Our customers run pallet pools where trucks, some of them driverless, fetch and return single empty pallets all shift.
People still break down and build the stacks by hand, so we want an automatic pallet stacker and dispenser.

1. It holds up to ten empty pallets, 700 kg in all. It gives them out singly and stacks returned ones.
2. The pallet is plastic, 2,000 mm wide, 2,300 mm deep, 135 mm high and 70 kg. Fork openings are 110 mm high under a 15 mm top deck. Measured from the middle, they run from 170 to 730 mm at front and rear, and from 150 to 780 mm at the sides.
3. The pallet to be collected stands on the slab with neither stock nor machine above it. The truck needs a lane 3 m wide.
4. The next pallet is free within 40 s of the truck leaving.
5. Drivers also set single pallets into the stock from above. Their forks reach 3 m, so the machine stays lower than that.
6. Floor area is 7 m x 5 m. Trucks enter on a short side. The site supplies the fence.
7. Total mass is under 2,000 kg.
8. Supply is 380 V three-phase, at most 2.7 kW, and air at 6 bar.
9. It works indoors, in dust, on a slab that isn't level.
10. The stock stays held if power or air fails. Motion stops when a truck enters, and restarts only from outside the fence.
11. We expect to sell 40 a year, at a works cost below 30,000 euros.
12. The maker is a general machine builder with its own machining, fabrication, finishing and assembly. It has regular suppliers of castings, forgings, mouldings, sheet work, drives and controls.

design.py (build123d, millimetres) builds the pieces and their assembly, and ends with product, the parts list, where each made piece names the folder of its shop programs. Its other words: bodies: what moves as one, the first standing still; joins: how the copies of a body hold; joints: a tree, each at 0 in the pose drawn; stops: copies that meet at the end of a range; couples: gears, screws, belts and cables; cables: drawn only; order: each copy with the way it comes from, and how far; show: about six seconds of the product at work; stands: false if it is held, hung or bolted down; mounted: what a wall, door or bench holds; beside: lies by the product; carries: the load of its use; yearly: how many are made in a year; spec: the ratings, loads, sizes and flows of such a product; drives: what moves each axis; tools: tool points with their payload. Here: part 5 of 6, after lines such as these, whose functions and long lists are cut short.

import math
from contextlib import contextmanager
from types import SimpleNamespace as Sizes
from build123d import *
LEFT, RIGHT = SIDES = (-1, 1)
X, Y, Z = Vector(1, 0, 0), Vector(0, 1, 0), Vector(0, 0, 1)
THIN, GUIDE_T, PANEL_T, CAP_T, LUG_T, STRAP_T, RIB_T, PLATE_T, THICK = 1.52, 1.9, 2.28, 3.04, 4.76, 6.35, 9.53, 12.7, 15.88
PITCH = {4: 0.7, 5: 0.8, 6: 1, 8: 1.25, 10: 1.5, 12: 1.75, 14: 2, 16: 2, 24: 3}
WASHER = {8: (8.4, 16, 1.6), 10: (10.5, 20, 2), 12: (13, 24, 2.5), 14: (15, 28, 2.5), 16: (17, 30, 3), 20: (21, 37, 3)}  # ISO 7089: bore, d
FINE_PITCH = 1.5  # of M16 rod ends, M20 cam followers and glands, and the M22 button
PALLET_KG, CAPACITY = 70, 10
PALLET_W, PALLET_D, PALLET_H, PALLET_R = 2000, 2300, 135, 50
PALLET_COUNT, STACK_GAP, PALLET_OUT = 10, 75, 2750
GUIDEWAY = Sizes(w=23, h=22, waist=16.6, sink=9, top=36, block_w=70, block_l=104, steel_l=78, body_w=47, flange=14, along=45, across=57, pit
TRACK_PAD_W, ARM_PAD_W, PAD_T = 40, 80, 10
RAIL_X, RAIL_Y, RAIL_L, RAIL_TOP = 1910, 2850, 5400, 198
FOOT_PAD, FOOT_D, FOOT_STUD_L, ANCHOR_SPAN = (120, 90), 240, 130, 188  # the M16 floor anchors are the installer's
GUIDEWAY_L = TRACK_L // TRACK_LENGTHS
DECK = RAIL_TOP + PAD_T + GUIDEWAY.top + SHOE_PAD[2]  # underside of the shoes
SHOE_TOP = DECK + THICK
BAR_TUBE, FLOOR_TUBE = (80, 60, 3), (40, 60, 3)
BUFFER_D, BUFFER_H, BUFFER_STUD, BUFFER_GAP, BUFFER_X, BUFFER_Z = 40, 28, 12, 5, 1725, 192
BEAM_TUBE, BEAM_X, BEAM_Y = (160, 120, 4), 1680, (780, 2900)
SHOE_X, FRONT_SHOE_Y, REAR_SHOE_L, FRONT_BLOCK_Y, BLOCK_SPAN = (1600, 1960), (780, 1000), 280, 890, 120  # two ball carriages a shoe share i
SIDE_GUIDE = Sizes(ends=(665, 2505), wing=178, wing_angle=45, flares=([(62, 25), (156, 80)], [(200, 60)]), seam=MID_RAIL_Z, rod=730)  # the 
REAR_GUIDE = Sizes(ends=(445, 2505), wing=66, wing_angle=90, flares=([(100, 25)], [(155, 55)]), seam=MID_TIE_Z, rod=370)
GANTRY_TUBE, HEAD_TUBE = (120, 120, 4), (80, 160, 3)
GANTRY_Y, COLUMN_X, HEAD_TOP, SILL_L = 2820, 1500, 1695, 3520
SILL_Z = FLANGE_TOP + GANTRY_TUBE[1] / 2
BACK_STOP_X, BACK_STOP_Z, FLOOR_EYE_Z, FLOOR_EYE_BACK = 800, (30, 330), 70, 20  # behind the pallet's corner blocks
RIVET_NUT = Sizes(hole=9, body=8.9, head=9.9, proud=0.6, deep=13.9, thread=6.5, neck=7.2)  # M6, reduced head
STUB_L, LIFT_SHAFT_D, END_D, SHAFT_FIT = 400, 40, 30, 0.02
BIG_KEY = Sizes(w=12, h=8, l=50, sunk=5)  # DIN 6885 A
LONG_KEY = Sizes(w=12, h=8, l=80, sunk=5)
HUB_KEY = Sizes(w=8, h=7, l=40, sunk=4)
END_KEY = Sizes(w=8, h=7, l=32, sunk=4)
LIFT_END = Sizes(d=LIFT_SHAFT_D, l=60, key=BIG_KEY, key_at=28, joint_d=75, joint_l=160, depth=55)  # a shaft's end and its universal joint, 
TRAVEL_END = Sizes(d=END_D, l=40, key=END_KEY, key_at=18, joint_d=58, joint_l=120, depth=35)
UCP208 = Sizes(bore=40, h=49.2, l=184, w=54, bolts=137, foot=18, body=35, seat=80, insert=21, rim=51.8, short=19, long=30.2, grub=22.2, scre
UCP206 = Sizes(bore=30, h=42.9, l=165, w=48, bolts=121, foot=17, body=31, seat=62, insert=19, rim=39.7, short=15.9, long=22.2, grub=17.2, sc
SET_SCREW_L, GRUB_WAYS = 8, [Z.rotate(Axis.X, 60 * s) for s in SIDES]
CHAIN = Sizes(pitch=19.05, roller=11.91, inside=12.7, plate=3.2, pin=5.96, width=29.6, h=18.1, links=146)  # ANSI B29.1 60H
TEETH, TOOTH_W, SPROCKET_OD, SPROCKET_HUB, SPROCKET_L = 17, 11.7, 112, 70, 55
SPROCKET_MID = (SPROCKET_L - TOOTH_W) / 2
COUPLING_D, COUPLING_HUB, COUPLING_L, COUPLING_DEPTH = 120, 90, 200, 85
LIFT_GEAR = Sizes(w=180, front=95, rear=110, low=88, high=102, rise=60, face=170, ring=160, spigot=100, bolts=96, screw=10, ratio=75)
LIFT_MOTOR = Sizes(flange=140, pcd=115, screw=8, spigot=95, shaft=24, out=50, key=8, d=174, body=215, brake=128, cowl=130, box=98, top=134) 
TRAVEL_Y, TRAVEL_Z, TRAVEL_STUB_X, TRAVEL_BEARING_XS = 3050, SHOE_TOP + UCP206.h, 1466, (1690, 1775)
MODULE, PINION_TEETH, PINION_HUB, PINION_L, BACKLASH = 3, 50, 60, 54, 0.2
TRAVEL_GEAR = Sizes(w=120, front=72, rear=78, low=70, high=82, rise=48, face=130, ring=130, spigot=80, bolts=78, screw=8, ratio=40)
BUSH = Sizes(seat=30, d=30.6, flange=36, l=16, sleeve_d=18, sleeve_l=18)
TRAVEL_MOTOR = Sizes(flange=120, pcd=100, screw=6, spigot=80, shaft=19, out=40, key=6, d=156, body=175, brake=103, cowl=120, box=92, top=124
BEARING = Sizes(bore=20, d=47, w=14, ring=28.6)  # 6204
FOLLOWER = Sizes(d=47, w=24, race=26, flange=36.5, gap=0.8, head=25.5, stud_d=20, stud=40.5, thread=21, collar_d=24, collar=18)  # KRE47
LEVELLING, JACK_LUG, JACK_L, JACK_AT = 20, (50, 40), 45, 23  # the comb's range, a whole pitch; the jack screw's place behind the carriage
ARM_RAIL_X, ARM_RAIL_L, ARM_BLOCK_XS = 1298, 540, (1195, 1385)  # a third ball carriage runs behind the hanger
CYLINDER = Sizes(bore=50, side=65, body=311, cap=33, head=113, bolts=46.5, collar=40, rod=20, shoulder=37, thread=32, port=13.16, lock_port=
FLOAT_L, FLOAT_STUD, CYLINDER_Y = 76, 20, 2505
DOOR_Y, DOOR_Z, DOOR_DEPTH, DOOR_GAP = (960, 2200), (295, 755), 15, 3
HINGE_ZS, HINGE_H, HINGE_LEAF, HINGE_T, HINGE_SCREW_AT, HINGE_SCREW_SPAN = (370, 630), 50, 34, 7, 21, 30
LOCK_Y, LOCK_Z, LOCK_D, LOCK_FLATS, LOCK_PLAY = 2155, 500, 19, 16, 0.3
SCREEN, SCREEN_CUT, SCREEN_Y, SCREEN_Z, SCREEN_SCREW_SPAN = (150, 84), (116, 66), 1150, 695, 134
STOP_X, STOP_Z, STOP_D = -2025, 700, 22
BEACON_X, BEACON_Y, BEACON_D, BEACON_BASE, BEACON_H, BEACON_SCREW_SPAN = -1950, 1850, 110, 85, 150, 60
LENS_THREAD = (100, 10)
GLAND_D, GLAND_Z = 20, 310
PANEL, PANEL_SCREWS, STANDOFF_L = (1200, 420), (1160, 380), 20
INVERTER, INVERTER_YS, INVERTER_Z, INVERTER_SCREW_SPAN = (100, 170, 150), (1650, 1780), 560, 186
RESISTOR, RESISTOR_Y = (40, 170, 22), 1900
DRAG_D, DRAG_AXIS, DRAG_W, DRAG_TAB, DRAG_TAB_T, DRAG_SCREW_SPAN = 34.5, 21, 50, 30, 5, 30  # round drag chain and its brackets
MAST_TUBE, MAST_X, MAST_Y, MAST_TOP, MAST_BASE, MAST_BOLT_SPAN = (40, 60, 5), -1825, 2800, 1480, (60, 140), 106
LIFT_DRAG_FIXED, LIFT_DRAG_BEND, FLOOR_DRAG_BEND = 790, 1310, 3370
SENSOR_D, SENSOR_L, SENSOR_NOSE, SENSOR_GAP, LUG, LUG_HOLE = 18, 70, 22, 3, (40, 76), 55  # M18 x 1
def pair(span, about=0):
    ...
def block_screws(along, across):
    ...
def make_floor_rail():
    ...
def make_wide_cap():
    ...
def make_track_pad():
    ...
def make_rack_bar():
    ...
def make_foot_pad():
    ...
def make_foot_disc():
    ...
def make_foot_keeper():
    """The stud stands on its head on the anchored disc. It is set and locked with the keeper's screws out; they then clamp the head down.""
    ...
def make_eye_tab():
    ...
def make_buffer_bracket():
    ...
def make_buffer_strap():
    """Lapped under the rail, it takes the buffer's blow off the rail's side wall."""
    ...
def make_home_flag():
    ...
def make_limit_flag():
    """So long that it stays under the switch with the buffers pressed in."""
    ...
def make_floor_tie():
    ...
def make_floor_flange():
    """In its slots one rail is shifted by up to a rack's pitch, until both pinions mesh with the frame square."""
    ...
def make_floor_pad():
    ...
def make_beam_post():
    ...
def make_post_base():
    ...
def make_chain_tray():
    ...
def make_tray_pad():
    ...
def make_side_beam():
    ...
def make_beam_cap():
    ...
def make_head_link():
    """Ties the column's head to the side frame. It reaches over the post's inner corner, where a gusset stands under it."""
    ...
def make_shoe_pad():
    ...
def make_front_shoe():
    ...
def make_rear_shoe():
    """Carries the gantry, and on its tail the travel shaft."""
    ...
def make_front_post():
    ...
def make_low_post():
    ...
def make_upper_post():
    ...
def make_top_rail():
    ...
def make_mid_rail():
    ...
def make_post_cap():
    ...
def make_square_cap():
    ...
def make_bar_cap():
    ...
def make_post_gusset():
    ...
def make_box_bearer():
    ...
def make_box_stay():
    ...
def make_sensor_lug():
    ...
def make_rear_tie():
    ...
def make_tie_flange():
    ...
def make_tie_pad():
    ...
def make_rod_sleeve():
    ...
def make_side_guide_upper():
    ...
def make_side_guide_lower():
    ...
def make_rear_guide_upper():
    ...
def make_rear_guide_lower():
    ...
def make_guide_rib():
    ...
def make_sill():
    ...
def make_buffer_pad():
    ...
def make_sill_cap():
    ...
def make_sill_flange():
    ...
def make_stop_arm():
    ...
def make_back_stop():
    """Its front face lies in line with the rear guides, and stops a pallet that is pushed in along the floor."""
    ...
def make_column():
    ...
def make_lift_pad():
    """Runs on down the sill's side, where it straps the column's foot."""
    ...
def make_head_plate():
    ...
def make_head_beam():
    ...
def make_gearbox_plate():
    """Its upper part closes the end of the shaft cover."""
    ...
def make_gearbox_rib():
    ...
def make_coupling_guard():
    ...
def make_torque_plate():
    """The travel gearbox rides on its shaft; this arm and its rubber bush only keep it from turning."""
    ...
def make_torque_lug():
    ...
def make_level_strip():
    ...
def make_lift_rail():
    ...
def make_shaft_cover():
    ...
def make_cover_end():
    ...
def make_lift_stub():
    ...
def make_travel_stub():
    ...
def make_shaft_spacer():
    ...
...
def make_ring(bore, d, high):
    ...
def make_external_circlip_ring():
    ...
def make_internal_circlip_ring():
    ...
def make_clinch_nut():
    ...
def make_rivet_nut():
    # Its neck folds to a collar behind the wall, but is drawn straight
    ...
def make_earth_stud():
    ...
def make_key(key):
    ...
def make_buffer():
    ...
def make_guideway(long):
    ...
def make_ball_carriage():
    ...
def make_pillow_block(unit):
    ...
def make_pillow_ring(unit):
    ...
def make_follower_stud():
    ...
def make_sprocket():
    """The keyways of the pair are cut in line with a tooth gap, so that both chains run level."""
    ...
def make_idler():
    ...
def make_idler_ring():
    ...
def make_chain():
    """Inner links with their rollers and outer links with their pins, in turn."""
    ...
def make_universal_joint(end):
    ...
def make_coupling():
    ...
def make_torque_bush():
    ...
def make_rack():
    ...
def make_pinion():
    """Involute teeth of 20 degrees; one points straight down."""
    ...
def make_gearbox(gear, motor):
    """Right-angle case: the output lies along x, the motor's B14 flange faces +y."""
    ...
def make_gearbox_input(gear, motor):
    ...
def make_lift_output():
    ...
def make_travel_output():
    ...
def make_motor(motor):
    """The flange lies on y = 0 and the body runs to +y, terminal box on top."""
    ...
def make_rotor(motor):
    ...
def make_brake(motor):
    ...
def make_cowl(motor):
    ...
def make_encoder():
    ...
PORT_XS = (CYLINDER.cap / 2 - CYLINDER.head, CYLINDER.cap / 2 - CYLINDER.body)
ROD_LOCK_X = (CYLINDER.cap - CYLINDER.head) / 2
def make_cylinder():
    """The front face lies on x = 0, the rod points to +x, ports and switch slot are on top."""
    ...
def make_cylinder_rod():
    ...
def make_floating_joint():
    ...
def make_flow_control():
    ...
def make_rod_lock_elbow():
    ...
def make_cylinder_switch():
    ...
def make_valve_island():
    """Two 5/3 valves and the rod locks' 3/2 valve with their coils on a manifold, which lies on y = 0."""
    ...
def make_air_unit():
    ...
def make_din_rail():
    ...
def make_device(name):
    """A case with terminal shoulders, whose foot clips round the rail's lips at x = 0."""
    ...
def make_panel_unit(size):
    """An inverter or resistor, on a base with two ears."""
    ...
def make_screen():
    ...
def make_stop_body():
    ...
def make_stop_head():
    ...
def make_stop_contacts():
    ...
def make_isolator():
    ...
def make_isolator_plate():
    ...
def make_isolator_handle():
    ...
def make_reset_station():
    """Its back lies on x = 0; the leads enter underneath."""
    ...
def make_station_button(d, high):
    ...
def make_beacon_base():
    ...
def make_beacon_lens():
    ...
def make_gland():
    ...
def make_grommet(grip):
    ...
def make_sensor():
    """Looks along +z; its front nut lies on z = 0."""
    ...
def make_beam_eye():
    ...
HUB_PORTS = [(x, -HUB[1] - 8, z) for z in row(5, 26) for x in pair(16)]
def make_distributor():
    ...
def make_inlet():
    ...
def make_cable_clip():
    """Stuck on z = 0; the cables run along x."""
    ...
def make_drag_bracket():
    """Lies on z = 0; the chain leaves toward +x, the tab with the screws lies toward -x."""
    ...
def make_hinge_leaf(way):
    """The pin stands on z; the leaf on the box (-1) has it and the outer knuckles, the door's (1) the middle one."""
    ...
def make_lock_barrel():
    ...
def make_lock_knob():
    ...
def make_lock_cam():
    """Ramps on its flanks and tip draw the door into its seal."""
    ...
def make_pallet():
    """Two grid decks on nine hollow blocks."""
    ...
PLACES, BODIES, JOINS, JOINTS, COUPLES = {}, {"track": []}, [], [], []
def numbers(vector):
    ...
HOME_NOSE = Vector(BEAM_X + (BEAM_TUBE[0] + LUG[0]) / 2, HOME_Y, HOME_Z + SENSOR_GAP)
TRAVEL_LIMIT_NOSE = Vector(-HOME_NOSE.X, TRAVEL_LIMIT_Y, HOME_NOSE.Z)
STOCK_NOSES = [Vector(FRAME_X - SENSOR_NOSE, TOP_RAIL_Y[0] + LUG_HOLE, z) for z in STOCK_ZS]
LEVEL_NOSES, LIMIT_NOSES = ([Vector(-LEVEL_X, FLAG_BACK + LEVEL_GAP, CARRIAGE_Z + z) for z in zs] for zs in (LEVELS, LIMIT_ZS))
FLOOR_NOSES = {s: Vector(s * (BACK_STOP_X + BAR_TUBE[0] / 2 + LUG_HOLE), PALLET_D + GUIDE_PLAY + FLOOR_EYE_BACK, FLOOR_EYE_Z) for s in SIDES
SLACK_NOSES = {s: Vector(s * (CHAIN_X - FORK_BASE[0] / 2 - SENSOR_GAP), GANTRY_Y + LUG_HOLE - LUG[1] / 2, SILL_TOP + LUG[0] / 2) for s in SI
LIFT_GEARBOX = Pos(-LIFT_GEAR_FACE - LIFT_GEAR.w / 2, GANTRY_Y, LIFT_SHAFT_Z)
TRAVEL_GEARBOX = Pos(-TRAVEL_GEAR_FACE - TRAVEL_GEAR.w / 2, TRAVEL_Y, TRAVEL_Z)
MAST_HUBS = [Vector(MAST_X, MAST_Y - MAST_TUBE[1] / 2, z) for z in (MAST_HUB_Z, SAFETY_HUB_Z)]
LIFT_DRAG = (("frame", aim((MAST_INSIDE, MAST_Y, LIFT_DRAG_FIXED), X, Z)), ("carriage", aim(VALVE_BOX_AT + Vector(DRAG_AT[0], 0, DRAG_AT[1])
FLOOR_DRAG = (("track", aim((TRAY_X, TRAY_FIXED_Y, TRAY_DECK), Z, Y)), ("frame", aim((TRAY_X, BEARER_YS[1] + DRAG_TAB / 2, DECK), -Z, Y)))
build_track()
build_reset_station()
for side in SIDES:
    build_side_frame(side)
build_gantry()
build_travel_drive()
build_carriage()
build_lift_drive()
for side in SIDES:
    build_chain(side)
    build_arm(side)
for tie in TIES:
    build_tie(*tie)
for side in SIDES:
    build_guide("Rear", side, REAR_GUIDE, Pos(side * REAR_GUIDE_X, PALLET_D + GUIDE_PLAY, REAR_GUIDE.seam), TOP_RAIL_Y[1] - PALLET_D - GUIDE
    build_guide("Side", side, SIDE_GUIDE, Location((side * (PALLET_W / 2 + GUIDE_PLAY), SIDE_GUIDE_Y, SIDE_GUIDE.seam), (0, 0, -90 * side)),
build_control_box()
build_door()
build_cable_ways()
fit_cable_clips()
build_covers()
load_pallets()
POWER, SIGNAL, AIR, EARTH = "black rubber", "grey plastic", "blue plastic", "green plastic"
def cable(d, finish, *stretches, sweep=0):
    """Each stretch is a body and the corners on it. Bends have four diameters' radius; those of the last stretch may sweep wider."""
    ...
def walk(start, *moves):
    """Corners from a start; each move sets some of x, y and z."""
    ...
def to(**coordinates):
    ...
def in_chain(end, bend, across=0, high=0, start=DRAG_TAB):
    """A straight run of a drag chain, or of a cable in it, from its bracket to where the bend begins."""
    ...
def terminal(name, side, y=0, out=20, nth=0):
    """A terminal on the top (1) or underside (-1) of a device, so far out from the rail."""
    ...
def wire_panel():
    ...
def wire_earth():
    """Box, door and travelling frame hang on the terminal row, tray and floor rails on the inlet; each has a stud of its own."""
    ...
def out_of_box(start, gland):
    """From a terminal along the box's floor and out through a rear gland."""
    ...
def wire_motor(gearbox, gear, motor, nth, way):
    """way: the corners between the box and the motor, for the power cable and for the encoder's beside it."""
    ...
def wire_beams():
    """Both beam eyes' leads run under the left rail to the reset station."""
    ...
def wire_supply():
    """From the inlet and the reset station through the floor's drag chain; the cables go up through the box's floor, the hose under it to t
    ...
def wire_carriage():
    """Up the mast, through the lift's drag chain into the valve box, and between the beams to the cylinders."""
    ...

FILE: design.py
def wire_sensors():
    """The fixed sensors meet at the upper distributor on the mast, the safety switches at the lower; half of the leads come along the sill, in front of the lift pads."""
    (outer, inner), (safe_outer, safe_inner) = ([[hub + Vector(port) for port in HUB_PORTS[k::2]] for k in range(2)] for hub in MAST_HUBS)
    front = GANTRY_Y - GANTRY_TUBE[0] / 2 - PAD_T - 6
    for start, gland, port, out in ((terminal("PLC", -1, -35, 56), 6, outer[0], 100), (terminal("Safety relay", -1, 15, 88), 5, safe_outer[4], 75)):
        cable(8, SIGNAL, ("frame", *out_of_box(start, gland), *walk((port.X, port.Y - out, GLAND_Z), to(z=port.Z), to(y=port.Y))))
    for k, (nose, port) in enumerate(zip(LEVEL_NOSES + LIMIT_NOSES, inner[:0:-1] + safe_inner[:2:-1])):
        cable(4, SIGNAL, ("frame", *walk(nose + Y * SENSOR_L, to(y=nose.Y + SENSOR_L + 32 + 5 * k), to(z=port.Z), to(x=port.X + 60), to(y=port.Y - 32), to(x=port.X), to(y=port.Y))))
    tail, port = TRAVEL_LIMIT_NOSE + Z * SENSOR_L, safe_inner[0]
    cable(4, SIGNAL, ("frame", *walk(tail, to(z=tail.Z + 32), to(x=port.X, y=port.Y - 45), to(z=port.Z), to(y=port.Y))))
    tails = {s: SLACK_NOSES[s] - X * (s * SENSOR_L) for s in SIDES}
    starts = [walk(tails[s], to(x=tails[s].X - 32 * s), to(y=front)) for s in SIDES]
    starts += [walk(nose + Y * SENSOR_L, to(y=nose.Y + SENSOR_L + 32), to(z=DECK), to(x=s * (BACK_STOP_X + BAR_TUBE[0] / 2 + 3))) for s, nose in FLOOR_NOSES.items()]
    lane = BEAM_X + BEAM_TUBE[0] / 2 - 10
    starts.append(walk(HOME_NOSE + Z * SENSOR_L, to(z=DECK + 50), to(x=lane), to(z=DECK + 3)))
    starts += [walk(nose + X * SENSOR_L, to(x=lane - 10 + 5 * k), to(z=DECK + 3)) for k, nose in enumerate(STOCK_NOSES)]
    for k, (start, port) in enumerate(zip(starts, [safe_inner[1], safe_inner[2], inner[0], *outer[1:]])):
        level = SILL_Z - 12 + 4 * k
        along = [to(z=level)] if k < 2 else [to(y=front - 120), to(z=level), to(y=front)]
        cable(4, SIGNAL, ("frame", *start[:-1], *walk(start[-1], *along, to(x=5 * k - BEAM_X - 30), to(z=port.Z), to(y=port.Y - 45), to(x=port.X), to(y=port.Y))))


wire_panel()
wire_earth()
wire_beams()
wire_supply()
wire_carriage()
wire_sensors()
MAST_OUTSIDE = MAST_X - MAST_TUBE[0] / 2 - 7
wire_motor(LIFT_GEARBOX, LIFT_GEAR, LIFT_MOTOR, 0, [(MAST_OUTSIDE - 90, MAST_Y - 180, GLAND_Z), (MAST_OUTSIDE, MAST_Y - 10, GLAND_Z + 20), (MAST_OUTSIDE, MAST_Y - 10, MAST_TOP),
                                                    (MAST_OUTSIDE - 50, MAST_Y + 300, MAST_TOP + 110), (MAST_OUTSIDE - 110, MAST_Y + 560, MAST_TOP + 250)])
wire_motor(TRAVEL_GEARBOX, TRAVEL_GEAR, TRAVEL_MOTOR, 1, [(-SHOE_X[1] + 8, GANTRY_Y - 140, SHOE_TOP + 30), (-SHOE_X[1] + 8, GANTRY_Y + 100, SHOE_TOP + 30), (-RAIL_X, TRAVEL_Y + 250, SHOE_TOP + 110)])
for (fixed, moving), turn in ((FLOOR_DRAG, FLOOR_DRAG_BEND), (LIFT_DRAG, LIFT_DRAG_BEND)):  # the links of a round drag chain are drawn as one tube
    cable(DRAG_D, "black plastic", (fixed[0], *in_chain(fixed, turn)), (moving[0], *in_chain(moving, turn)[::-1]))

# ---------------------------------------------------------------- the pieces

S235, S355, C45, ALLOY, STAINLESS, DC01 = "mild steel S235", "structural steel S355", "steel C45", "alloy steel 42CrMo4", "stainless steel 304", "steel DC01"
WHITE, YELLOW, BLUE, GREY, BLACK = "#e6e8e8 paint", "#f5c21b paint", "#24408e paint", "#6b6c68 paint", "black paint"
ZINC, BLACKENED, OILED, BRUSHED = "zinc steel", "blackened steel", "oiled steel", "stainless steel"
LIFT_RATED = 12400
G_PITCH = 1.337  # G1/4
SMALL_G_PITCH = 0.907  # G1/8
GUIDEWAY_UNIT = "profile rail with long flanged ball carriages, size 25, no preload, C 32.7 kN, C0 49.4 kN"
LIFT_GEAR_UNIT = "helical-bevel gearbox 75:1, 820 N m, IEC 90 B14 input, shaft 40"
TRAVEL_GEAR_UNIT = "helical-hypoid gearbox 40:1, 180 N m, IEC 80 B14 input, hollow shaft 30"
LIFT_MOTOR_UNIT = "IEC brake motor 90L B14, 1.5 kW, 1420 rpm, 400 V, brake 16 N m 24 V, with encoder"
TRAVEL_MOTOR_UNIT = "IEC brake motor 80 B14, 0.55 kW, 1400 rpm, 400 V, brake 4 N m 24 V, with encoder"
CYLINDER_UNIT = "double-acting pneumatic cylinder to ISO 15552, bore 50, stroke 125, cushioned, 1178 N at 6 bar, with spring-closed rod lock that holds 1400 N"
FOLLOWER_UNIT = "cam follower KRE47 with eccentric collar, sealed"
BUSH_UNIT = "flanged rubber bush for a torque arm, seat 30, bonded steel sleeve, bore 10"
STOP_UNIT = "emergency stop button 22 mm, 60 mm head, twist release, 2 NC"
ISOLATOR_UNIT = "front-mounted main isolator switch, 3-pole 400 V 25 A, padlockable handle, IP65"
STATION_UNIT = "control station 24 V with reset button, emergency stop and four M12 sockets"
LOCK_UNIT = "quarter-turn cam lock 19 x 16 with key-locked wing knob, cam 45"


def made(folder, material, finish):
    return {"folder": folder, "material": material, "finish": finish}


def bought(name, material, finish, grams, threads=(), **more):
    return {"bought": name, "material": material, "finish": finish, "grams": grams, **({"threads": threads} if threads else {}), **more}


def female(d, start, way, depth, pitch=None):
    return {"male": False, "d": d, "pitch": pitch or PITCH[d], "from": numbers(start), "to": numbers(Vector(start) + way * depth)}


def male(*sizes):
    return {**female(*sizes), "male": True}


def hub_thread(x, bore, outside):
    return female(6, (x, -bore / 2, 0), -Y, (outside - bore) / 2)


def joint_threads(end):
    return [hub_thread(x, end.d, end.joint_d) for x in pair(end.joint_l - end.depth)]


def grub_threads(unit):
    return [female(unit.screw, X * unit.grub + way * (unit.bore / 2), way, (unit.rim - unit.bore) / 2) for way in GRUB_WAYS]


def gearbox_threads(gear):
    return [female(gear.screw, (gear.w / 2, y, z), -X, 2 * gear.screw) for y in pair(gear.bolts) for z in pair(gear.bolts)]


def motor_threads(motor):
    bolts = pair(motor.pcd / math.sqrt(2))
    return [female(motor.screw, (x, 0, z), Y, 14) for x in bolts for z in bolts]


def copies(piece, shape):
    return [place * shape for place in PLACES[piece]]


def names(*pieces):
    return [f"{piece}-{k + 1}" for piece in pieces for k in range(len(PLACES[piece]))]


def on_floor(lift):
    """The carriage at that height, while the second pallet stands on the floor."""
    return {"lift": lift, "pallet 2": -PALLET_H - STACK_GAP - lift}


PIECES = {
    "Floor rail": made("floor_rail", S235, WHITE),
    "Wide cap": made("wide_cap", S235, WHITE),
    "Track pad": made("track_pad", S235, WHITE),
    "Rack bar": made("rack_bar", S235, WHITE),
    "Foot pad": made("foot_pad", S235, WHITE),
    "Foot disc": made("foot_disc", S235, GREY),
    "Foot keeper": made("foot_keeper", S235, ZINC),
    "Eye tab": made("eye_tab", S235, WHITE),
    "Buffer bracket": made("buffer_bracket", S235, WHITE),
    "Buffer strap": made("buffer_strap", S235, WHITE),
    "Home flag": made("home_flag", S235, WHITE),
    "Limit flag": made("limit_flag", S235, WHITE),
    "Floor tie": made("floor_tie", S235, WHITE),
    "Floor flange": made("floor_flange", S235, WHITE),
    "Floor pad": made("floor_pad", S235, WHITE),
    "Beam post": made("beam_post", S235, YELLOW),
    "Post base": made("post_base", S235, YELLOW),
    "Chain tray": made("chain_tray", S235, BLACK),
    "Tray pad": made("tray_pad", S235, BLACK),
    "Side beam": made("side_beam", S235, WHITE),
    "Beam cap": made("beam_cap", S235, WHITE),
    "Head link": made("head_link", S235, WHITE),
    "Front shoe": made("front_shoe", S235, WHITE),
    "Rear shoe": made("rear_shoe", S235, WHITE),
    "Shoe pad": made("shoe_pad", S235, WHITE),
    "Front post": made("front_post", S235, WHITE),
    "Low post": made("low_post", S235, WHITE),
    "Upper post": made("upper_post", S235, WHITE),
    "Top rail": made("top_rail", S235, WHITE),
    "Mid rail": made("mid_rail", S235, WHITE),
    "Post cap": made("post_cap", S235, WHITE),
    "Square cap": made("square_cap", S235, WHITE),
    "Bar cap": made("bar_cap", S235, WHITE),
    "Post gusset": made("post_gusset", S235, WHITE),
    "Box bearer": made("box_bearer", S235, WHITE),
    "Box stay": made("box_stay", S235, WHITE),
    "Sensor lug": made("sensor_lug", S235, WHITE),
    "Rear tie": made("rear_tie", S235, WHITE),
    "Tie flange": made("tie_flange", S235, WHITE),
    "Tie pad": made("tie_pad", S235, WHITE),
    "Rod sleeve": made("rod_sleeve", S235, WHITE),
    "Side guide upper": made("side_guide_upper", STAINLESS, BRUSHED),
    "Side guide lower": made("side_guide_lower", STAINLESS, BRUSHED),
    "Rear guide upper": made("rear_guide_upper", STAINLESS, BRUSHED),
    "Rear guide lower": made("rear_guide_lower", STAINLESS, BRUSHED),
    "Guide rib": made("guide_rib", STAINLESS, BRUSHED),
    "Sill": made("sill", S235, WHITE),
    "Sill cap": made("sill_cap", S235, WHITE),
    "Sill flange": made("sill_flange", S355, WHITE),
    "Stop arm": made("stop_arm", S235, WHITE),
    "Back stop": made("back_stop", S235, WHITE),
    "Buffer pad": made("buffer_pad", S235, WHITE),
    "Column": made("column", S235, WHITE),
    "Lift pad": made("lift_pad", S235, WHITE),
    "Head plate": made("head_plate", S235, WHITE),
    "Head beam": made("head_beam", S235, WHITE),
    "Gearbox plate": made("gearbox_plate", S235, WHITE),
    "Gearbox rib": made("gearbox_rib", S235, WHITE),
    "Coupling guard": made("coupling_guard", S235, WHITE),
    "Torque plate": made("torque_plate", S235, WHITE),
    "Torque lug": made("torque_lug", S235, WHITE),
    "Level strip": made("level_strip", S235, WHITE),
    "Lift rail": made("lift_rail", ALLOY, OILED),
    "Shaft cover": made("shaft_cover", DC01, YELLOW),
    "Cover end": made("cover_end", DC01, YELLOW),
    "Lift stub": made("lift_stub", C45, BLACKENED),
    "Travel stub": made("travel_stub", C45, BLACKENED),
    "Shaft spacer": made("shaft_spacer", S235, ZINC),
    "Tube end": made("tube_end", S355, BLACK),
    "Lift tube end": made("lift_tube_end", S355, BLACK),
    "Lift torque tube": made("lift_torque_tube", S355, BLACK),
    "Travel torque tube": made("travel_torque_tube", S355, BLACK),
    "Pinion guard": made("pinion_guard", DC01, WHITE),
    "Guard spacer": made("guard_spacer", S235, ZINC),
    "Fork base": made("fork_base", S235, ZINC),
    "Fork cheek": made("fork_cheek", S235, ZINC),
    "Idler spring": made("idler_spring", "spring steel", BLACKENED),
    "Carriage beam": made("carriage_beam", S355, YELLOW),
    "Upright": made("upright", S235, YELLOW),
    "Arm pad": made("arm_pad", S235, YELLOW),
    "Cheek": made("cheek", S355, YELLOW),
    "Striker": made("striker", S235, YELLOW),
    "End plate": made("end_plate", S235, YELLOW),
    "Cylinder bracket": made("cylinder_bracket", S235, YELLOW),
    "Follower bar": made("follower_bar", S355, YELLOW),
    "Clamp base": made("clamp_base", S235, YELLOW),
    "Jack lug": made("jack_lug", S355, YELLOW),
    "Comb slide": made("comb_slide", S355, ZINC),
    "Chain comb": made("chain_comb", S355, ZINC),
    "Chain keeper": made("chain_keeper", S235, ZINC),
    "Keeper spacer": made("keeper_spacer", S235, ZINC),
    "Guide wheel": made("guide_wheel", ALLOY, BLACKENED),
    "Wheel axle": made("wheel_axle", ALLOY, BLACKENED),
    "Arm plate": made("arm_plate", S355, WHITE),
    "Hanger": made("hanger", S355, WHITE),
    "Hanger sleeve": made("hanger_sleeve", S235, WHITE),
    "Arm": made("arm", S355, WHITE),
    "Bolt sleeve": made("bolt_sleeve", S235, WHITE),
    "Knee plate": made("knee_plate", S355, WHITE),
    "Arm strap": made("arm_strap", S355, WHITE),
    "Rod boss": made("rod_boss", S235, WHITE),
    "Finger saddle": made("finger_saddle", S235, GREY),
    "Finger": made("finger", C45, ZINC),
    "Box hood": made("box_hood", DC01, WHITE),
    "Box floor": made("box_floor", DC01, WHITE),
    "Box back": made("box_back", DC01, WHITE),
    "Box face": made("box_face", DC01, WHITE),
    "Hinge post": made("hinge_post", S235, WHITE),
    "Door stop": made("door_stop", DC01, WHITE),
    "Door": made("door", DC01, WHITE),
    "Hinge strip": made("hinge_strip", S235, WHITE),
    "Door rib": made("door_rib", S235, WHITE),
    "Panel": made("panel", "galvanised steel DX51D", ZINC),
    "Mast": made("mast", S235, BLACK),
    "Mast base": made("mast_base", S235, BLACK),
    "Station post": made("station_post", S235, BLACK),
    "Valve box": made("valve_box", DC01, WHITE),
    "Valve lid": made("valve_lid", DC01, WHITE),
    "Bolt M6x20": {"bought": "ISO4017 M6x20"},
    "Bolt M8x20": {"bought": "ISO4017 M8x20"},
    "Bolt M8x35": {"bought": "ISO4017 M8x35"},
    "Bolt M10x16": {"bought": "ISO4017 M10x16"},
    "Bolt M10x20": {"bought": "ISO4017 M10x20"},
    "Bolt M10x30": {"bought": "ISO4017 M10x30"},
    "Bolt M10x35": {"bought": "ISO4017 M10x35"},
    "Bolt M10x75": {"bought": "ISO4017 M10x75"},
    "Bolt M10x140": {"bought": "ISO4017 M10x140"},
    "Bolt M12x30": {"bought": "ISO4017 M12x30"},
    "Bolt M12x45": {"bought": f"ISO4017 M12x{JACK_L}"},
    "Bolt M12x100": {"bought": "ISO4017 M12x100"},
    "Bolt M12x180": {"bought": "ISO4017 M12x180"},
    "Bolt M12x220": {"bought": "ISO4017 M12x220"},
    "Bolt M14x35": {"bought": "ISO4017 M14x35"},
    "Bolt M16x80": {"bought": "ISO4017 M16x80"},
    "Cap screw M4x20": {"bought": "ISO4762 M4x20", "finish": BLACKENED},
    "Cap screw M6x20": {"bought": "ISO4762 M6x20", "finish": BLACKENED},
    "Cap screw M8x25": {"bought": "ISO4762 M8x25", "finish": BLACKENED},
    "Cap screw M8x35": {"bought": "ISO4762 M8x35", "finish": BLACKENED},
    "Cap screw M8x40": {"bought": "ISO4762 M8x40", "finish": BLACKENED},
    "Button screw M5x8": {"bought": "ISO7380 M5x8"},
    "Button screw M5x10": {"bought": "ISO7380 M5x10"},
    "Button screw M5x16": {"bought": "ISO7380 M5x16"},
    "Button screw M6x10": {"bought": "ISO7380 M6x10"},
    "Button screw M6x16": {"bought": "ISO7380 M6x16"},
    "Sunk screw M8x20": {"bought": "ISO10642 M8x20"},
    "Sunk screw M8x25": {"bought": "ISO10642 M8x25"},
    "Set screw M6": {"bought": "ISO4026 M6x8"},
    "Set screw M8": {"bought": "ISO4026 M8x8"},
    "Nut M24": {"bought": "ISO4032 M24"},
    "Thin nut M12": {"bought": "ISO4035 M12"},
    "Thin nut M16": {"bought": "ISO4035 M16x1.5"},
    "Thin nut M20": {"bought": "ISO4035 M20x1.5"},
    "Rivet nut": bought("blind rivet nut M6, reduced head, sheet 0.5-3, steel", "steel", ZINC, 3.4, [female(6, (0, 0, -RIVET_NUT.deep), Z, RIVET_NUT.thread)]),
    "Clinch nut": {"bought": "CLINCH M5"},
    "Locking nut M16": {"bought": "ISO7040 M16"},
    "Washer M8": {"bought": "ISO7089 M8"},
    "Washer M10": {"bought": "ISO7089 M10"},
    "Washer M12": {"bought": "ISO7089 M12"},
    "Washer M14": {"bought": "ISO7089 M14"},
    "Washer M16": {"bought": "ISO7089 M16"},
    "Washer M20": {"bought": "ISO7089 M20"},
    "Foot stud": {"bought": f"ISO4017 M24x{FOOT_STUD_L}", "finish": BLACKENED},
    "Side guide rod": {"bought": f"ROD M24x{SIDE_GUIDE.rod}", "material": STAINLESS, "finish": BRUSHED},
    "Rear guide rod": {"bought": f"ROD M24x{REAR_GUIDE.rod}", "material": STAINLESS, "finish": BRUSHED},
    "End key": bought("parallel key DIN6885 A 8 x 7 x 32", C45, "steel", 13),
    "Hub key": bought("parallel key DIN6885 A 8 x 7 x 40", C45, "steel", 17),
    "Lift key": bought("parallel key DIN6885 A 12 x 8 x 50", C45, "steel", 36),
    "Coupling key": bought("parallel key DIN6885 A 12 x 8 x 80", C45, "steel", 58),
    "Shaft circlip": bought("shaft circlip DIN 471 20 x 1.2, groove 19 x 1.3", "spring steel", BLACKENED, 1.3),
    "Bore circlip": bought("bore circlip DIN 472 47 x 1.75, groove 49.5 x 1.85", "spring steel", BLACKENED, 6.5),
    "Earth stud": bought("earthing weld stud M6 x 16 with ring terminal, toothed lock washer and nut", "steel", "steel", 8),
    "Bearing inner ring": {"bought": "BEARING 6204"},
    "Bearing outer ring": {"bought": "BEARING 6204"},
    "Buffer": bought("rubber stop buffer 40 x 28 with M8 steel stud", "rubber NR", "black rubber", 65, [male(8, (0, 0, 0), -Z, BUFFER_STUD)]),
    "Standoff": bought("hexagon standoff M6 x 20, tapped through", "steel", ZINC, 9, [female(6, (0, 0, 0), Z, STANDOFF_L)]),
    "Travel guideway": bought(GUIDEWAY_UNIT, "bearing steel", BLACKENED, 8100),
    "Arm guideway": bought(GUIDEWAY_UNIT, "bearing steel", BLACKENED, 1730),
    "Ball carriage": bought(GUIDEWAY_UNIT, "bearing steel", "ground steel", 800, [female(8, (x, y, GUIDEWAY.top), -Z, GUIDEWAY.flange) for x, y in block_screws(0, 0)]),
    "Lift pillow block": bought("pillow block UCP208", "cast iron", "green paint", 1720),
    "Lift bearing ring": bought("pillow block UCP208", "bearing steel 100Cr6", "steel", 280, grub_threads(UCP208)),
    "Travel pillow block": bought("pillow block UCP206", "cast iron", "green paint", 1160),
    "Travel bearing ring": bought("pillow block UCP206", "bearing steel 100Cr6", "steel", 140, grub_threads(UCP206)),
    "Follower stud": bought(FOLLOWER_UNIT, "bearing steel 100Cr6", "steel", 200, [male(FOLLOWER.stud_d, (0, 0, -FOLLOWER.stud), Z, FOLLOWER.thread, FINE_PITCH)]),
    "Follower roller": bought(FOLLOWER_UNIT, "bearing steel 100Cr6", "steel", 200),
    "Sprocket": bought("sprocket ANSI 60, 17 hardened teeth, bore 40, keyway 12", C45, "steel", 1500, [hub_thread(SPROCKET_MID, LIFT_SHAFT_D, SPROCKET_HUB)]),
    "Idler": bought("idler sprocket ANSI 60, 17 teeth, on a sealed ball bearing", C45, "steel", 620),
    "Idler ring": bought("idler sprocket ANSI 60, 17 teeth, on a sealed ball bearing", "bearing steel 100Cr6", "steel", 140),
    "Lift chain": bought(f"heavy roller chain ANSI 60H, {CHAIN.links} pitches, through-hardened pins, breaking load 48 kN", "steel", BLACKENED, 5000),
    "Universal joint": bought("universal joint DIN 808, bore 30, keyed", "steel", "steel", 1600, joint_threads(TRAVEL_END)),
    "Lift universal joint": bought("universal joint DIN 808, bore 40, keyed", "steel", "steel", 3600, joint_threads(LIFT_END)),
    "Jaw coupling": bought("fail-safe jaw coupling 825 N m, long hubs, bores 40, keyed", "steel", BLACKENED, 8500, [hub_thread(x, LIFT_SHAFT_D, COUPLING_HUB) for x in pair(COUPLING_L - COUPLING_DEPTH)]),
    "Torque bush": bought(BUSH_UNIT, "rubber NR", "black rubber", 11),
    "Bush sleeve": bought(BUSH_UNIT, "steel", ZINC, 24),
    "Rack": bought("rack and pinion set, module 3, hardened", C45, "steel", 18300),
    "Pinion": bought("rack and pinion set, module 3, hardened", C45, "steel", 4300, [hub_thread(-PINION_L / 2, END_D, PINION_HUB)]),
    "Lift gearbox": bought(LIFT_GEAR_UNIT, "cast iron", BLUE, 17500, gearbox_threads(LIFT_GEAR)),
    "Lift output": bought(LIFT_GEAR_UNIT, "steel", "steel", 4500),
    "Lift input": bought(LIFT_GEAR_UNIT, "steel", "steel", 1200),
    "Lift motor": bought(LIFT_MOTOR_UNIT, "aluminium", "#1d2740 paint", 11000, motor_threads(LIFT_MOTOR)),
    "Lift rotor": bought(LIFT_MOTOR_UNIT, C45, "steel", 4000),
    "Lift brake": bought(LIFT_MOTOR_UNIT, "steel", ZINC, 2300),
    "Lift cowl": bought(LIFT_MOTOR_UNIT, "steel", BLACK, 500),
    "Lift encoder": bought(LIFT_MOTOR_UNIT, "aluminium", BLACK, 300),
    "Travel gearbox": bought(TRAVEL_GEAR_UNIT, "aluminium", BLUE, 4200, gearbox_threads(TRAVEL_GEAR)),
    "Travel output": bought(TRAVEL_GEAR_UNIT, "steel", "steel", 1400),
    "Travel input": bought(TRAVEL_GEAR_UNIT, "steel", "steel", 800),
    "Travel motor": bought(TRAVEL_MOTOR_UNIT, "aluminium", "#1d2740 paint", 7200, motor_threads(TRAVEL_MOTOR)),
    "Travel rotor": bought(TRAVEL_MOTOR_UNIT, C45, "steel", 2400),
    "Travel brake": bought(TRAVEL_MOTOR_UNIT, "steel", ZINC, 1350),
    "Travel cowl": bought(TRAVEL_MOTOR_UNIT, "steel", BLACK, 400),
    "Travel encoder": bought(TRAVEL_MOTOR_UNIT, "aluminium", BLACK, 300),
    "Arm cylinder": bought(CYLINDER_UNIT, "aluminium", "anodised aluminium", 2100, [female(8, (0, y, z), -X, 18) for y in pair(CYLINDER.bolts) for z in pair(CYLINDER.bolts)]
                           + [female(CYLINDER.port, (x, 0, CYLINDER.side / 2), -Z, 10, G_PITCH) for x in PORT_XS]
                           + [female(CYLINDER.lock_port, (ROD_LOCK_X, 0, CYLINDER.side / 2), -Z, 8, SMALL_G_PITCH)]),
    "Cylinder rod": bought(CYLINDER_UNIT, C45, "chrome", 880, [male(16, (CYLINDER.shoulder, 0, 0), X, CYLINDER.thread, FINE_PITCH)]),
    "Floating joint": bought("floating rod joint M16 x 1.5", "steel", ZINC, 560, [male(16, (0, 0, 0), -Z, FLOAT_STUD, FINE_PITCH), female(16, (0, 0, FLOAT_L), -Z, CYLINDER.thread + 3, FINE_PITCH)]),
    "Flow control": bought("one-way flow control elbow G1/4, push-in 6", "brass", "nickel", 40, [male(CYLINDER.port, (0, 0, 0), -Z, 8, G_PITCH)]),
    "Rod lock elbow": bought("elbow G1/8, push-in 4", "brass", "nickel", 20, [male(CYLINDER.lock_port, (0, 0, 0), -Z, 6, SMALL_G_PITCH)]),
    "Cylinder switch": bought("magnetic cylinder switch 24 V with slot clip", "PA6", "black plastic", 10),
    "Valve island": bought("manifold with two 5/3 solenoid valves 24 V 3 W, closed centre, and one 3/2 valve that vents without current", "aluminium", "anodised aluminium", 700),
    "Air service unit": bought("air filter regulator G1/4 with lockable dump valve, gauge and bracket", "aluminium", GREY, 520),
    "DIN rail": bought("mounting rail EN 60715 35 x 7.5", "steel", ZINC, 170),
    "Terminal row": bought("row of 12 terminal blocks 4 mm2 with earth terminals, with rail clip", "PC V0", "grey plastic", 130),
    "Isolator": bought(ISOLATOR_UNIT, "PC V0", "grey plastic", 190, [female(5, point, -Y, 10) for point in ISOLATOR_SCREWS]),
    "Isolator plate": bought(ISOLATOR_UNIT, "PC V0", "yellow plastic", 25),
    "Isolator handle": bought(ISOLATOR_UNIT, "PA6", "red plastic", 30),
    "Breaker": bought("circuit breaker, 3-pole 400 V C10, with rail clip", "PC V0", "white plastic", 330),
    "Contactor": bought("contactor 400 V 9 A, coil 24 V, mirror contact and auxiliary make contact, with rail clip", "PC V0", "dark grey plastic", 380),
    "Power supply": bought("power supply 400 V to 24 V 150 W, fused, with rail clip", "PC V0", "light grey plastic", 650),
    "PLC": bought("PLC 24 V, 24 inputs, 16 outputs, two encoder counters, with rail clip", "PC V0", "dark grey plastic", 480),
    "Safety relay": bought("configurable safety relay 24 V, 20 inputs, 4 outputs, manual reset, with rail clip", "PC V0", "yellow plastic", 240),
    "Brake relay": bought("relay 24 V 6 A with free-wheel diode, with rail clip", "PC V0", "blue plastic", 60),
    "Lift inverter": bought("frequency inverter 400 V 2.2 kW 5.6 A", "PC V0", "dark grey plastic", 1300),
    "Travel inverter": bought("frequency inverter 400 V 0.75 kW 2.3 A", "PC V0", "dark grey plastic", 1200),
    "Braking resistor": bought("braking resistor 300 ohm 200 W with thermal switch", "aluminium", "aluminium", 330),
    "Touch screen": bought("touch screen 4.3 inch 24 V 5 W", "PC-ABS", "#5a6068 plastic", 300, [female(5, (0, y, 0), -X, 8) for y in pair(SCREEN_SCREW_SPAN)]),
    "Stop button body": bought(STOP_UNIT, "PA6", "yellow plastic", 25, [male(STOP_D, (0, 0, 0), -Z, 16, FINE_PITCH)]),
    "Stop button head": bought(STOP_UNIT, "PA6", "red plastic", 25),
    "Stop button nut": bought(STOP_UNIT, "PA6", "grey plastic", 4, [female(STOP_D, (0, 0, 0), Z, 6, FINE_PITCH)]),
    "Stop button contacts": bought(STOP_UNIT, "PA6", "grey plastic", 28),
    "Reset station": bought(STATION_UNIT, "PC", "yellow plastic", 260),
    "Station reset button": bought(STATION_UNIT, "PA6", "blue plastic", 10),
    "Station stop button": bought(STATION_UNIT, "PA6", "red plastic", 25),
    "Beacon base": bought("amber signal beacon 24 V 5 W", "PC", "light grey plastic", 220, [female(5, (0, y, 0), Z, 9) for y in pair(BEACON_SCREW_SPAN)]
                          + [female(LENS_THREAD[0], (0, 0, BEACON_BASE), -Z, LENS_THREAD[1], 2)]),
    "Beacon lens": bought("amber signal beacon 24 V 5 W", "PC", "#ffc21a plastic", 110, [male(LENS_THREAD[0], (0, 0, BEACON_BASE), -Z, LENS_THREAD[1], 2)]),
    "Cable gland": bought("cable gland M20 x 1.5, nylon", "PA6", "black plastic", 9, [male(GLAND_D, (0, 0, 0), -Z, 10, FINE_PITCH)]),
    "Gland nut": bought("gland locknut M20 x 1.5, nylon", "PA6", "black plastic", 2, [female(GLAND_D, (0, 0, 0), Z, 6, FINE_PITCH)]),
    "Thin grommet": bought("rubber grommet for a 40 hole in thin sheet", "rubber EPDM", "black rubber", 5),
    "Thick grommet": bought("rubber grommet for a 40 hole in plate", "rubber EPDM", "black rubber", 7),
    "Door seal": bought("self-adhesive closed-cell EPDM foam strip 16 x 6", "foam", "black rubber", 45),
    "Proximity switch": bought("inductive proximity switch M18, flush, 24 V, range 8", "brass", "nickel", 60, [male(SENSOR_D, (0, 0, 0), -Z, 32, 1)]),
    "Safety switch": bought("fail-safe inductive switch M18, flush, 24 V, two outputs, range 5", "brass", "nickel", 60, [male(SENSOR_D, (0, 0, 0), -Z, 32, 1)]),
    "Stock sensor": bought("laser distance sensor M18, 24 V, range 1000 on dark plastic, one switch point", "brass", "nickel", 60, [male(SENSOR_D, (0, 0, 0), -Z, 32, 1)]),
    "Floor sensor": bought("laser distance sensor M18, 24 V, range 3000, two switch points", "brass", "nickel", 60, [male(SENSOR_D, (0, 0, 0), -Z, 32, 1)]),
    "Sensor nut": bought("thin nut M18 x 1", "brass", "nickel", 7, [female(SENSOR_D, (0, 0, 0), Z, 4, 1)]),
    "Beam eye": bought("retro-reflective safety light beam, type 2, 24 V, range 6 m", "ABS", "dark grey plastic", 50),
    "Reflector": bought("prism reflector in a holder", "ABS", "dark grey plastic", 35),
    "Distributor": bought("sensor distributor, ten M12 sockets, 24 V", "PA6", "black plastic", 160),
    "Supply inlet": bought("heavy-duty connector, 3 poles and earth 400 V 16 A, with air coupling", "aluminium", GREY, 260),
    "Cable clip": bought("self-adhesive cable mount with tie", "PA6", "black plastic", 3),
    "Drag chain bracket": bought("end bracket with strain relief for round cable carrier 34.5", "PA6", "black plastic", 45),
    "Hinge box leaf": bought("cabinet hinge 68 x 50, die-cast", "zinc", "chrome", 70, [female(5, (HINGE_T, -HINGE_SCREW_AT, z), -X, HINGE_T) for z in pair(HINGE_SCREW_SPAN)]),
    "Hinge door leaf": bought("cabinet hinge 68 x 50, die-cast", "zinc", "chrome", 70, [female(5, (HINGE_T, HINGE_SCREW_AT, z), -X, HINGE_T) for z in pair(HINGE_SCREW_SPAN)]),
    "Lock barrel": bought(LOCK_UNIT, "zinc", "chrome", 30, [male(LOCK_D, (0, 0, 0), X, DOOR_DEPTH, 1)]),
    "Lock knob": bought(LOCK_UNIT, "zinc", "chrome", 45),
    "Lock cam": bought(LOCK_UNIT, "steel", ZINC, 16),
    "Lock nut": bought(LOCK_UNIT, "steel", ZINC, 6, [female(LOCK_D, (0, 0, 0), Z, 4, 1)]),
    "Pallet": bought("plastic pallet, double-faced, grid decks, 15 kg a square metre", "HDPE", "#1f62c4 plastic", 1000 * PALLET_KG, prop=True),
}

if __name__ == "__main__":
    assembly = Compound(children=[
        *copies("Floor rail", make_floor_rail()),  # Floor rail
        *copies("Wide cap", make_wide_cap()),  # Wide cap
        *copies("Track pad", make_track_pad()),  # Track pad
        *copies("Rack bar", make_rack_bar()),  # Rack bar
        *copies("Foot pad", make_foot_pad()),  # Foot pad
        *copies("Foot disc", make_foot_disc()),  # Foot disc
        *copies("Foot keeper", make_foot_keeper()),  # Foot keeper
        *copies("Eye tab", make_eye_tab()),  # Eye tab
        *copies("Buffer bracket", make_buffer_bracket()),  # Buffer bracket
        *copies("Buffer strap", make_buffer_strap()),  # Buffer strap
        *copies("Home flag", make_home_flag()),  # Home flag
        *copies("Limit flag", make_limit_flag()),  # Limit flag
        *copies("Floor tie", make_floor_tie()),  # Floor tie
        *copies("Floor flange", make_floor_flange()),  # Floor flange
        *copies("Floor pad", make_floor_pad()),  # Floor pad
        *copies("Beam post", make_beam_post()),  # Beam post
        *copies("Post base", make_post_base()),  # Post base
        *copies("Chain tray", make_chain_tray()),  # Chain tray
        *copies("Tray pad", make_tray_pad()),  # Tray pad
        *copies("Side beam", make_side_beam()),  # Side beam
        *copies("Beam cap", make_beam_cap()),  # Beam cap
        *copies("Head link", make_head_link()),  # Head link
        *copies("Front shoe", make_front_shoe()),  # Front shoe
        *copies("Rear shoe", make_rear_shoe()),  # Rear shoe
        *copies("Shoe pad", make_shoe_pad()),  # Shoe pad
        *copies("Front post", make_front_post()),  # Front post
        *copies("Low post", make_low_post()),  # Low post
        *copies("Upper post", make_upper_post()),  # Upper post
        *copies("Top rail", make_top_rail()),  # Top rail
        *copies("Mid rail", make_mid_rail()),  # Mid rail
        *copies("Post cap", make_post_cap()),  # Post cap
        *copies("Square cap", make_square_cap()),  # Square cap
        *copies("Bar cap", make_bar_cap()),  # Bar cap
        *copies("Post gusset", make_post_gusset()),  # Post gusset
        *copies("Box bearer", make_box_bearer()),  # Box bearer
        *copies("Box stay", make_box_stay()),  # Box stay
        *copies("Sensor lug", make_sensor_lug()),  # Sensor lug
        *copies("Rear tie", make_rear_tie()),  # Rear tie
        *copies("Tie flange", make_tie_flange()),  # Tie flange
        *copies("Tie pad", make_tie_pad()),  # Tie pad
        *copies("Rod sleeve", make_rod_sleeve()),  # Rod sleeve
        *copies("Side guide upper", make_side_guide_upper()),  # Side guide upper

        *copies("Side guide lower", make_side_guide_lower()),  # Side guide lower
        *copies("Rear guide upper", make_rear_guide_upper()),  # Rear guide upper
        *copies("Rear guide lower", make_rear_guide_lower()),  # Rear guide lower
        *copies("Guide rib", make_guide_rib()),  # Guide rib
        *copies("Sill", make_sill()),  # Sill
        *copies("Sill cap", make_sill_cap()),  # Sill cap
        *copies("Sill flange", make_sill_flange()),  # Sill flange
        *copies("Stop arm", make_stop_arm()),  # Stop arm
        *copies("Back stop", make_back_stop()),  # Back stop
        *copies("Buffer pad", make_buffer_pad()),  # Buffer pad
        *copies("Column", make_column()),  # Column
        *copies("Lift pad", make_lift_pad()),  # Lift pad
        *copies("Head plate", make_head_plate()),  # Head plate
        *copies("Head beam", make_head_beam()),  # Head beam
        *copies("Gearbox plate", make_gearbox_plate()),  # Gearbox plate
        *copies("Gearbox rib", make_gearbox_rib()),  # Gearbox rib
        *copies("Coupling guard", make_coupling_guard()),  # Coupling guard
        *copies("Torque plate", make_torque_plate()),  # Torque plate
        *copies("Torque lug", make_torque_lug()),  # Torque lug
        *copies("Level strip", make_level_strip()),  # Level strip
        *copies("Lift rail", make_lift_rail()),  # Lift rail
        *copies("Shaft cover", make_shaft_cover()),  # Shaft cover
        *copies("Cover end", make_cover_end()),  # Cover end
        *copies("Lift stub", make_lift_stub()),  # Lift stub
        *copies("Travel stub", make_travel_stub()),  # Travel stub
        *copies("Shaft spacer", make_shaft_spacer()),  # Shaft spacer
        *copies("Tube end", make_tube_end()),  # Tube end
        *copies("Lift tube end", make_lift_tube_end()),  # Lift tube end
        *copies("Lift torque tube", make_lift_torque_tube()),  # Lift torque tube
        *copies("Travel torque tube", make_travel_torque_tube()),  # Travel torque tube
        *copies("Pinion guard", make_pinion_guard()),  # Pinion guard
        *copies("Guard spacer", make_guard_spacer()),  # Guard spacer
        *copies("Fork base", make_fork_base()),  # Fork base
        *copies("Fork cheek", make_fork_cheek()),  # Fork cheek
        *copies("Idler spring", make_idler_spring()),  # Idler spring
        *copies("Carriage beam", make_carriage_beam()),  # Carriage beam
        *copies("Upright", make_upright()),  # Upright
        *copies("Arm pad", make_arm_pad()),  # Arm pad
        *copies("Cheek", make_cheek()),  # Cheek
        *copies("Striker", make_striker()),  # Striker
        *copies("End plate", make_end_plate()),  # End plate
        *copies("Cylinder bracket", make_cylinder_bracket()),  # Cylinder bracket
        *copies("Follower bar", make_follower_bar()),  # Follower bar
        *copies("Clamp base", make_clamp_base()),  # Clamp base
        *copies("Jack lug", make_jack_lug()),  # Jack lug
        *copies("Comb slide", make_comb_slide()),  # Comb slide
        *copies("Chain comb", make_chain_comb()),  # Chain comb
        *copies("Chain keeper", make_chain_keeper()),  # Chain keeper
        *copies("Keeper spacer", make_keeper_spacer()),  # Keeper spacer
        *copies("Guide wheel", make_guide_wheel()),  # Guide wheel
        *copies("Wheel axle", make_wheel_axle()),  # Wheel axle
        *copies("Arm plate", make_arm_plate()),  # Arm plate
        *copies("Hanger", make_hanger()),  # Hanger
        *copies("Hanger sleeve", make_hanger_sleeve()),  # Hanger sleeve
        *copies("Arm", make_arm()),  # Arm
        *copies("Bolt sleeve", make_bolt_sleeve()),  # Bolt sleeve
        *copies("Knee plate", make_knee_plate()),  # Knee plate
        *copies("Arm strap", make_arm_strap()),  # Arm strap
        *copies("Rod boss", make_rod_boss()),  # Rod boss
        *copies("Finger saddle", make_finger_saddle()),  # Finger saddle
        *copies("Finger", make_finger()),  # Finger
        *copies("Box hood", make_box_hood()),  # Box hood
        *copies("Box floor", make_box_floor()),  # Box floor
        *copies("Box back", make_box_back()),  # Box back
        *copies("Box face", make_box_face()),  # Box face
        *copies("Hinge post", make_hinge_post()),  # Hinge post
        *copies("Door stop", make_door_stop()),  # Door stop
        *copies("Door", make_door()),  # Door
        *copies("Hinge strip", make_hinge_strip()),  # Hinge strip
        *copies("Door rib", make_door_rib()),  # Door rib
        *copies("Panel", make_panel()),  # Panel
        *copies("Mast", make_mast()),  # Mast
        *copies("Mast base", make_mast_base()),  # Mast base
        *copies("Station post", make_station_post()),  # Station post
        *copies("Valve box", make_valve_box()),  # Valve box
        *copies("Valve lid", make_valve_lid()),  # Valve lid
        *copies("Bolt M6x20", make_hex_bolt(6, 20)),  # Bolt M6x20
        *copies("Bolt M8x20", make_hex_bolt(8, 20)),  # Bolt M8x20
        *copies("Bolt M8x35", make_hex_bolt(8, 35)),  # Bolt M8x35
        *copies("Bolt M10x16", make_hex_bolt(10, 16)),  # Bolt M10x16
        *copies("Bolt M10x20", make_hex_bolt(10, 20)),  # Bolt M10x20
        *copies("Bolt M10x30", make_hex_bolt(10, 30)),  # Bolt M10x30
        *copies("Bolt M10x35", make_hex_bolt(10, 35)),  # Bolt M10x35
        *copies("Bolt M10x75", make_hex_bolt(10, 75)),  # Bolt M10x75
        *copies("Bolt M10x140", make_hex_bolt(10, 140)),  # Bolt M10x140
        *copies("Bolt M12x30", make_hex_bolt(12, 30)),  # Bolt M12x30
        *copies("Bolt M12x45", make_hex_bolt(12, JACK_L)),  # Bolt M12x45
        *copies("Bolt M12x100", make_hex_bolt(12, 100)),  # Bolt M12x100
        *copies("Bolt M12x180", make_hex_bolt(12, 180)),  # Bolt M12x180
        *copies("Bolt M12x220", make_hex_bolt(12, 220)),  # Bolt M12x220
        *copies("Bolt M14x35", make_hex_bolt(14, 35)),  # Bolt M14x35
        *copies("Bolt M16x80", make_hex_bolt(16, 80)),  # Bolt M16x80
        *copies("Cap screw M4x20", make_cap_screw(4, 20)),  # Cap screw M4x20
        *copies("Cap screw M6x20", make_cap_screw(6, 20)),  # Cap screw M6x20
        *copies("Cap screw M8x25", make_cap_screw(8, 25)),  # Cap screw M8x25
        *copies("Cap screw M8x35", make_cap_screw(8, 35)),  # Cap screw M8x35
        *copies("Cap screw M8x40", make_cap_screw(8, 40)),  # Cap screw M8x40
        *copies("Button screw M5x8", make_button_screw(5, 8)),  # Button screw M5x8
        *copies("Button screw M5x10", make_button_screw(5, 10)),  # Button screw M5x10
        *copies("Button screw M5x16", make_button_screw(5, 16)),  # Button screw M5x16
        *copies("Button screw M6x10", make_button_screw(6, 10)),  # Button screw M6x10
        *copies("Button screw M6x16", make_button_screw(6, 16)),  # Button screw M6x16
        *copies("Sunk screw M8x20", make_sunk_screw(20)),  # Sunk screw M8x20
        *copies("Sunk screw M8x25", make_sunk_screw(25)),  # Sunk screw M8x25
        *copies("Set screw M6", make_set_screw(6)),  # Set screw M6
        *copies("Set screw M8", make_set_screw(8)),  # Set screw M8
        *copies("Nut M24", make_nut(24)),  # Nut M24
        *copies("Thin nut M12", make_nut(12, high=6)),  # Thin nut M12
        *copies("Thin nut M16", make_nut(16, high=8)),  # Thin nut M16
        *copies("Thin nut M20", make_nut(20, high=10)),  # Thin nut M20
        *copies("Rivet nut", make_rivet_nut()),  # Rivet nut
        *copies("Clinch nut", make_clinch_nut()),  # Clinch nut
        *copies("Locking nut M16", make_locking_nut()),  # Locking nut M16
        *copies("Washer M8", make_ring(*WASHER[8])),  # Washer M8
        *copies("Washer M10", make_ring(*WASHER[10])),  # Washer M10
        *copies("Washer M12", make_ring(*WASHER[12])),  # Washer M12
        *copies("Washer M14", make_ring(*WASHER[14])),  # Washer M14
        *copies("Washer M16", make_ring(*WASHER[16])),  # Washer M16
        *copies("Washer M20", make_ring(*WASHER[20])),  # Washer M20
        *copies("Foot stud", make_hex_bolt(24, FOOT_STUD_L)),  # Foot stud
        *copies("Side guide rod", make_rod(24, SIDE_GUIDE.rod)),  # Side guide rod
        *copies("Rear guide rod", make_rod(24, REAR_GUIDE.rod)),  # Rear guide rod
        *copies("End key", make_key(END_KEY)),  # End key
        *copies("Hub key", make_key(HUB_KEY)),  # Hub key
        *copies("Lift key", make_key(BIG_KEY)),  # Lift key
        *copies("Coupling key", make_key(LONG_KEY)),  # Coupling key
        *copies("Shaft circlip", make_external_circlip_ring()),  # Shaft circlip
        *copies("Bore circlip", make_internal_circlip_ring()),  # Bore circlip
        *copies("Earth stud", make_earth_stud()),  # Earth stud
        *copies("Bearing inner ring", make_ring(BEARING.bore, BEARING.ring, BEARING.w)),  # Bearing inner ring
        *copies("Bearing outer ring", make_ring(BEARING.ring + 0.1, BEARING.d, BEARING.w)),  # Bearing outer ring
        *copies("Buffer", make_buffer()),  # Buffer
        *copies("Standoff", make_nut(6, 10, STANDOFF_L)),  # Standoff
        *copies("Travel guideway", make_guideway(GUIDEWAY_L)),  # Travel guideway
        *copies("Arm guideway", make_guideway(ARM_RAIL_L)),  # Arm guideway
        *copies("Ball carriage", make_ball_carriage()),  # Ball carriage
        *copies("Lift pillow block", make_pillow_block(UCP208)),  # Lift pillow block
        *copies("Lift bearing ring", make_pillow_ring(UCP208)),  # Lift bearing ring
        *copies("Travel pillow block", make_pillow_block(UCP206)),  # Travel pillow block
        *copies("Travel bearing ring", make_pillow_ring(UCP206)),  # Travel bearing ring
        *copies("Follower stud", make_follower_stud()),  # Follower stud
        *copies("Follower roller", make_ring(FOLLOWER.race + 0.1, FOLLOWER.d, FOLLOWER.w)),  # Follower roller
        *copies("Sprocket", make_sprocket()),  # Sprocket
        *copies("Idler", make_idler()),  # Idler
        *copies("Idler ring", make_idler_ring()),  # Idler ring
        *copies("Lift chain", make_chain()),  # Lift chain
        *copies("Universal joint", make_universal_joint(TRAVEL_END)),  # Universal joint
        *copies("Lift universal joint", make_universal_joint(LIFT_END)),  # Lift universal joint
        *copies("Jaw coupling", make_coupling()),  # Jaw coupling
        *copies("Torque bush", make_torque_bush()),  # Torque bush
        *copies("Bush sleeve", make_ring(WASHER[10][0], BUSH.sleeve_d, BUSH.sleeve_l)),  # Bush sleeve
        *copies("Rack", make_rack()),  # Rack
        *copies("Pinion", make_pinion()),  # Pinion
        *copies("Lift gearbox", make_gearbox(LIFT_GEAR, LIFT_MOTOR)),  # Lift gearbox
        *copies("Lift output", make_lift_output()),  # Lift output
        *copies("Lift input", make_gearbox_input(LIFT_GEAR, LIFT_MOTOR)),  # Lift input
        *copies("Lift motor", make_motor(LIFT_MOTOR)),  # Lift motor
        *copies("Lift rotor", make_rotor(LIFT_MOTOR)),  # Lift rotor
        *copies("Lift brake", make_brake(LIFT_MOTOR)),  # Lift brake
        *copies("Lift cowl", make_cowl(LIFT_MOTOR)),  # Lift cowl
        *copies("Lift encoder", make_encoder()),  # Lift encoder
        *copies("Travel gearbox", make_gearbox(TRAVEL_GEAR, TRAVEL_MOTOR)),  # Travel gearbox
        *copies("Travel output", make_travel_output()),  # Travel output
        *copies("Travel input", make_gearbox_input(TRAVEL_GEAR, TRAVEL_MOTOR)),  # Travel input
        *copies("Travel motor", make_motor(TRAVEL_MOTOR)),  # Travel motor
        *copies("Travel rotor", make_rotor(TRAVEL_MOTOR)),  # Travel rotor
        *copies("Travel brake", make_brake(TRAVEL_MOTOR)),  # Travel brake
        *copies("Travel cowl", make_cowl(TRAVEL_MOTOR)),  # Travel cowl
        *copies("Travel encoder", make_encoder()),  # Travel encoder
        *copies("Arm cylinder", make_cylinder()),  # Arm cylinder
        *copies("Cylinder rod", make_cylinder_rod()),  # Cylinder rod
        *copies("Floating joint", make_floating_joint()),  # Floating joint
        *copies("Flow control", make_flow_control()),  # Flow control
        *copies("Rod lock elbow", make_rod_lock_elbow()),  # Rod lock elbow
        *copies("Cylinder switch", make_cylinder_switch()),  # Cylinder switch
        *copies("Valve island", make_valve_island()),  # Valve island
        *copies("Air service unit", make_air_unit()),  # Air service unit
        *copies("DIN rail", make_din_rail()),  # DIN rail
        *copies("Terminal row", make_device("Terminal row")),  # Terminal row
        *copies("Isolator", make_isolator()),  # Isolator
        *copies("Isolator plate", make_isolator_plate()),  # Isolator plate
        *copies("Isolator handle", make_isolator_handle()),  # Isolator handle
        *copies("Breaker", make_device("Breaker")),  # Breaker
        *copies("Contactor", make_device("Contactor")),  # Contactor
        *copies("Power supply", make_device("Power supply")),  # Power supply
        *copies("PLC", make_device("PLC")),  # PLC
        *copies("Safety relay", make_device("Safety relay")),  # Safety relay
        *copies("Brake relay", make_device("Brake relay")),  # Brake relay
        *copies("Lift inverter", make_panel_unit(INVERTER)),  # Lift inverter
        *copies("Travel inverter", make_panel_unit(INVERTER)),  # Travel inverter
        *copies("Braking resistor", make_panel_unit(RESISTOR)),  # Braking resistor
        *copies("Touch screen", make_screen()),  # Touch screen
        *copies("Stop button body", make_stop_body()),  # Stop button body
        *copies("Stop button head", make_stop_head()),  # Stop button head
        *copies("Stop button nut", make_nut(STOP_D, 27, 6)),  # Stop button nut
        *copies("Stop button contacts", make_stop_contacts()),  # Stop button contacts
        *copies("Reset station", make_reset_station()),  # Reset station
        *copies("Station reset button", make_station_button(24, 14)),  # Station reset button
        *copies("Station stop button", make_station_button(40, 36)),  # Station stop button
        *copies("Beacon base", make_beacon_base()),  # Beacon base
        *copies("Beacon lens", make_beacon_lens()),  # Beacon lens
        *copies("Cable gland", make_gland()),  # Cable gland
        *copies("Gland nut", make_nut(GLAND_D, 27, 6)),  # Gland nut
        *copies("Thin grommet", make_grommet(PANEL_T)),  # Thin grommet
        *copies("Thick grommet", make_grommet(PANEL_T + LUG_T)),  # Thick grommet
        *copies("Door seal", make_door_seal()),  # Door seal
        *copies("Proximity switch", make_sensor()),  # Proximity switch
        *copies("Safety switch", make_sensor()),  # Safety switch
        *copies("Stock sensor", make_sensor()),  # Stock sensor
        *copies("Floor sensor", make_sensor()),  # Floor sensor
        *copies("Sensor nut", make_nut(SENSOR_D, 24, 4)),  # Sensor nut
        *copies("Beam eye", make_beam_eye()),  # Beam eye
        *copies("Reflector", make_beam_eye()),  # Reflector
        *copies("Distributor", make_distributor()),  # Distributor
        *copies("Supply inlet", make_inlet()),  # Supply inlet
        *copies("Cable clip", make_cable_clip()),  # Cable clip
        *copies("Drag chain bracket", make_drag_bracket()),  # Drag chain bracket
        *copies("Hinge box leaf", make_hinge_leaf(-1)),  # Hinge box leaf
        *copies("Hinge door leaf", make_hinge_leaf(1)),  # Hinge door leaf
        *copies("Lock barrel", make_lock_barrel()),  # Lock barrel
        *copies("Lock knob", make_lock_knob()),  # Lock knob
        *copies("Lock cam", make_lock_cam()),  # Lock cam
        *copies("Lock nut", make_nut(LOCK_D, 24, 4)),  # Lock nut
        *copies("Pallet", make_pallet()),  # Pallet
    ])

product = {
    "name": "Automatic pallet stacker and dispenser",
    "yearly": 40,
    "pieces": PIECES,
    "bodies": BODIES,
    "joins": JOINS,
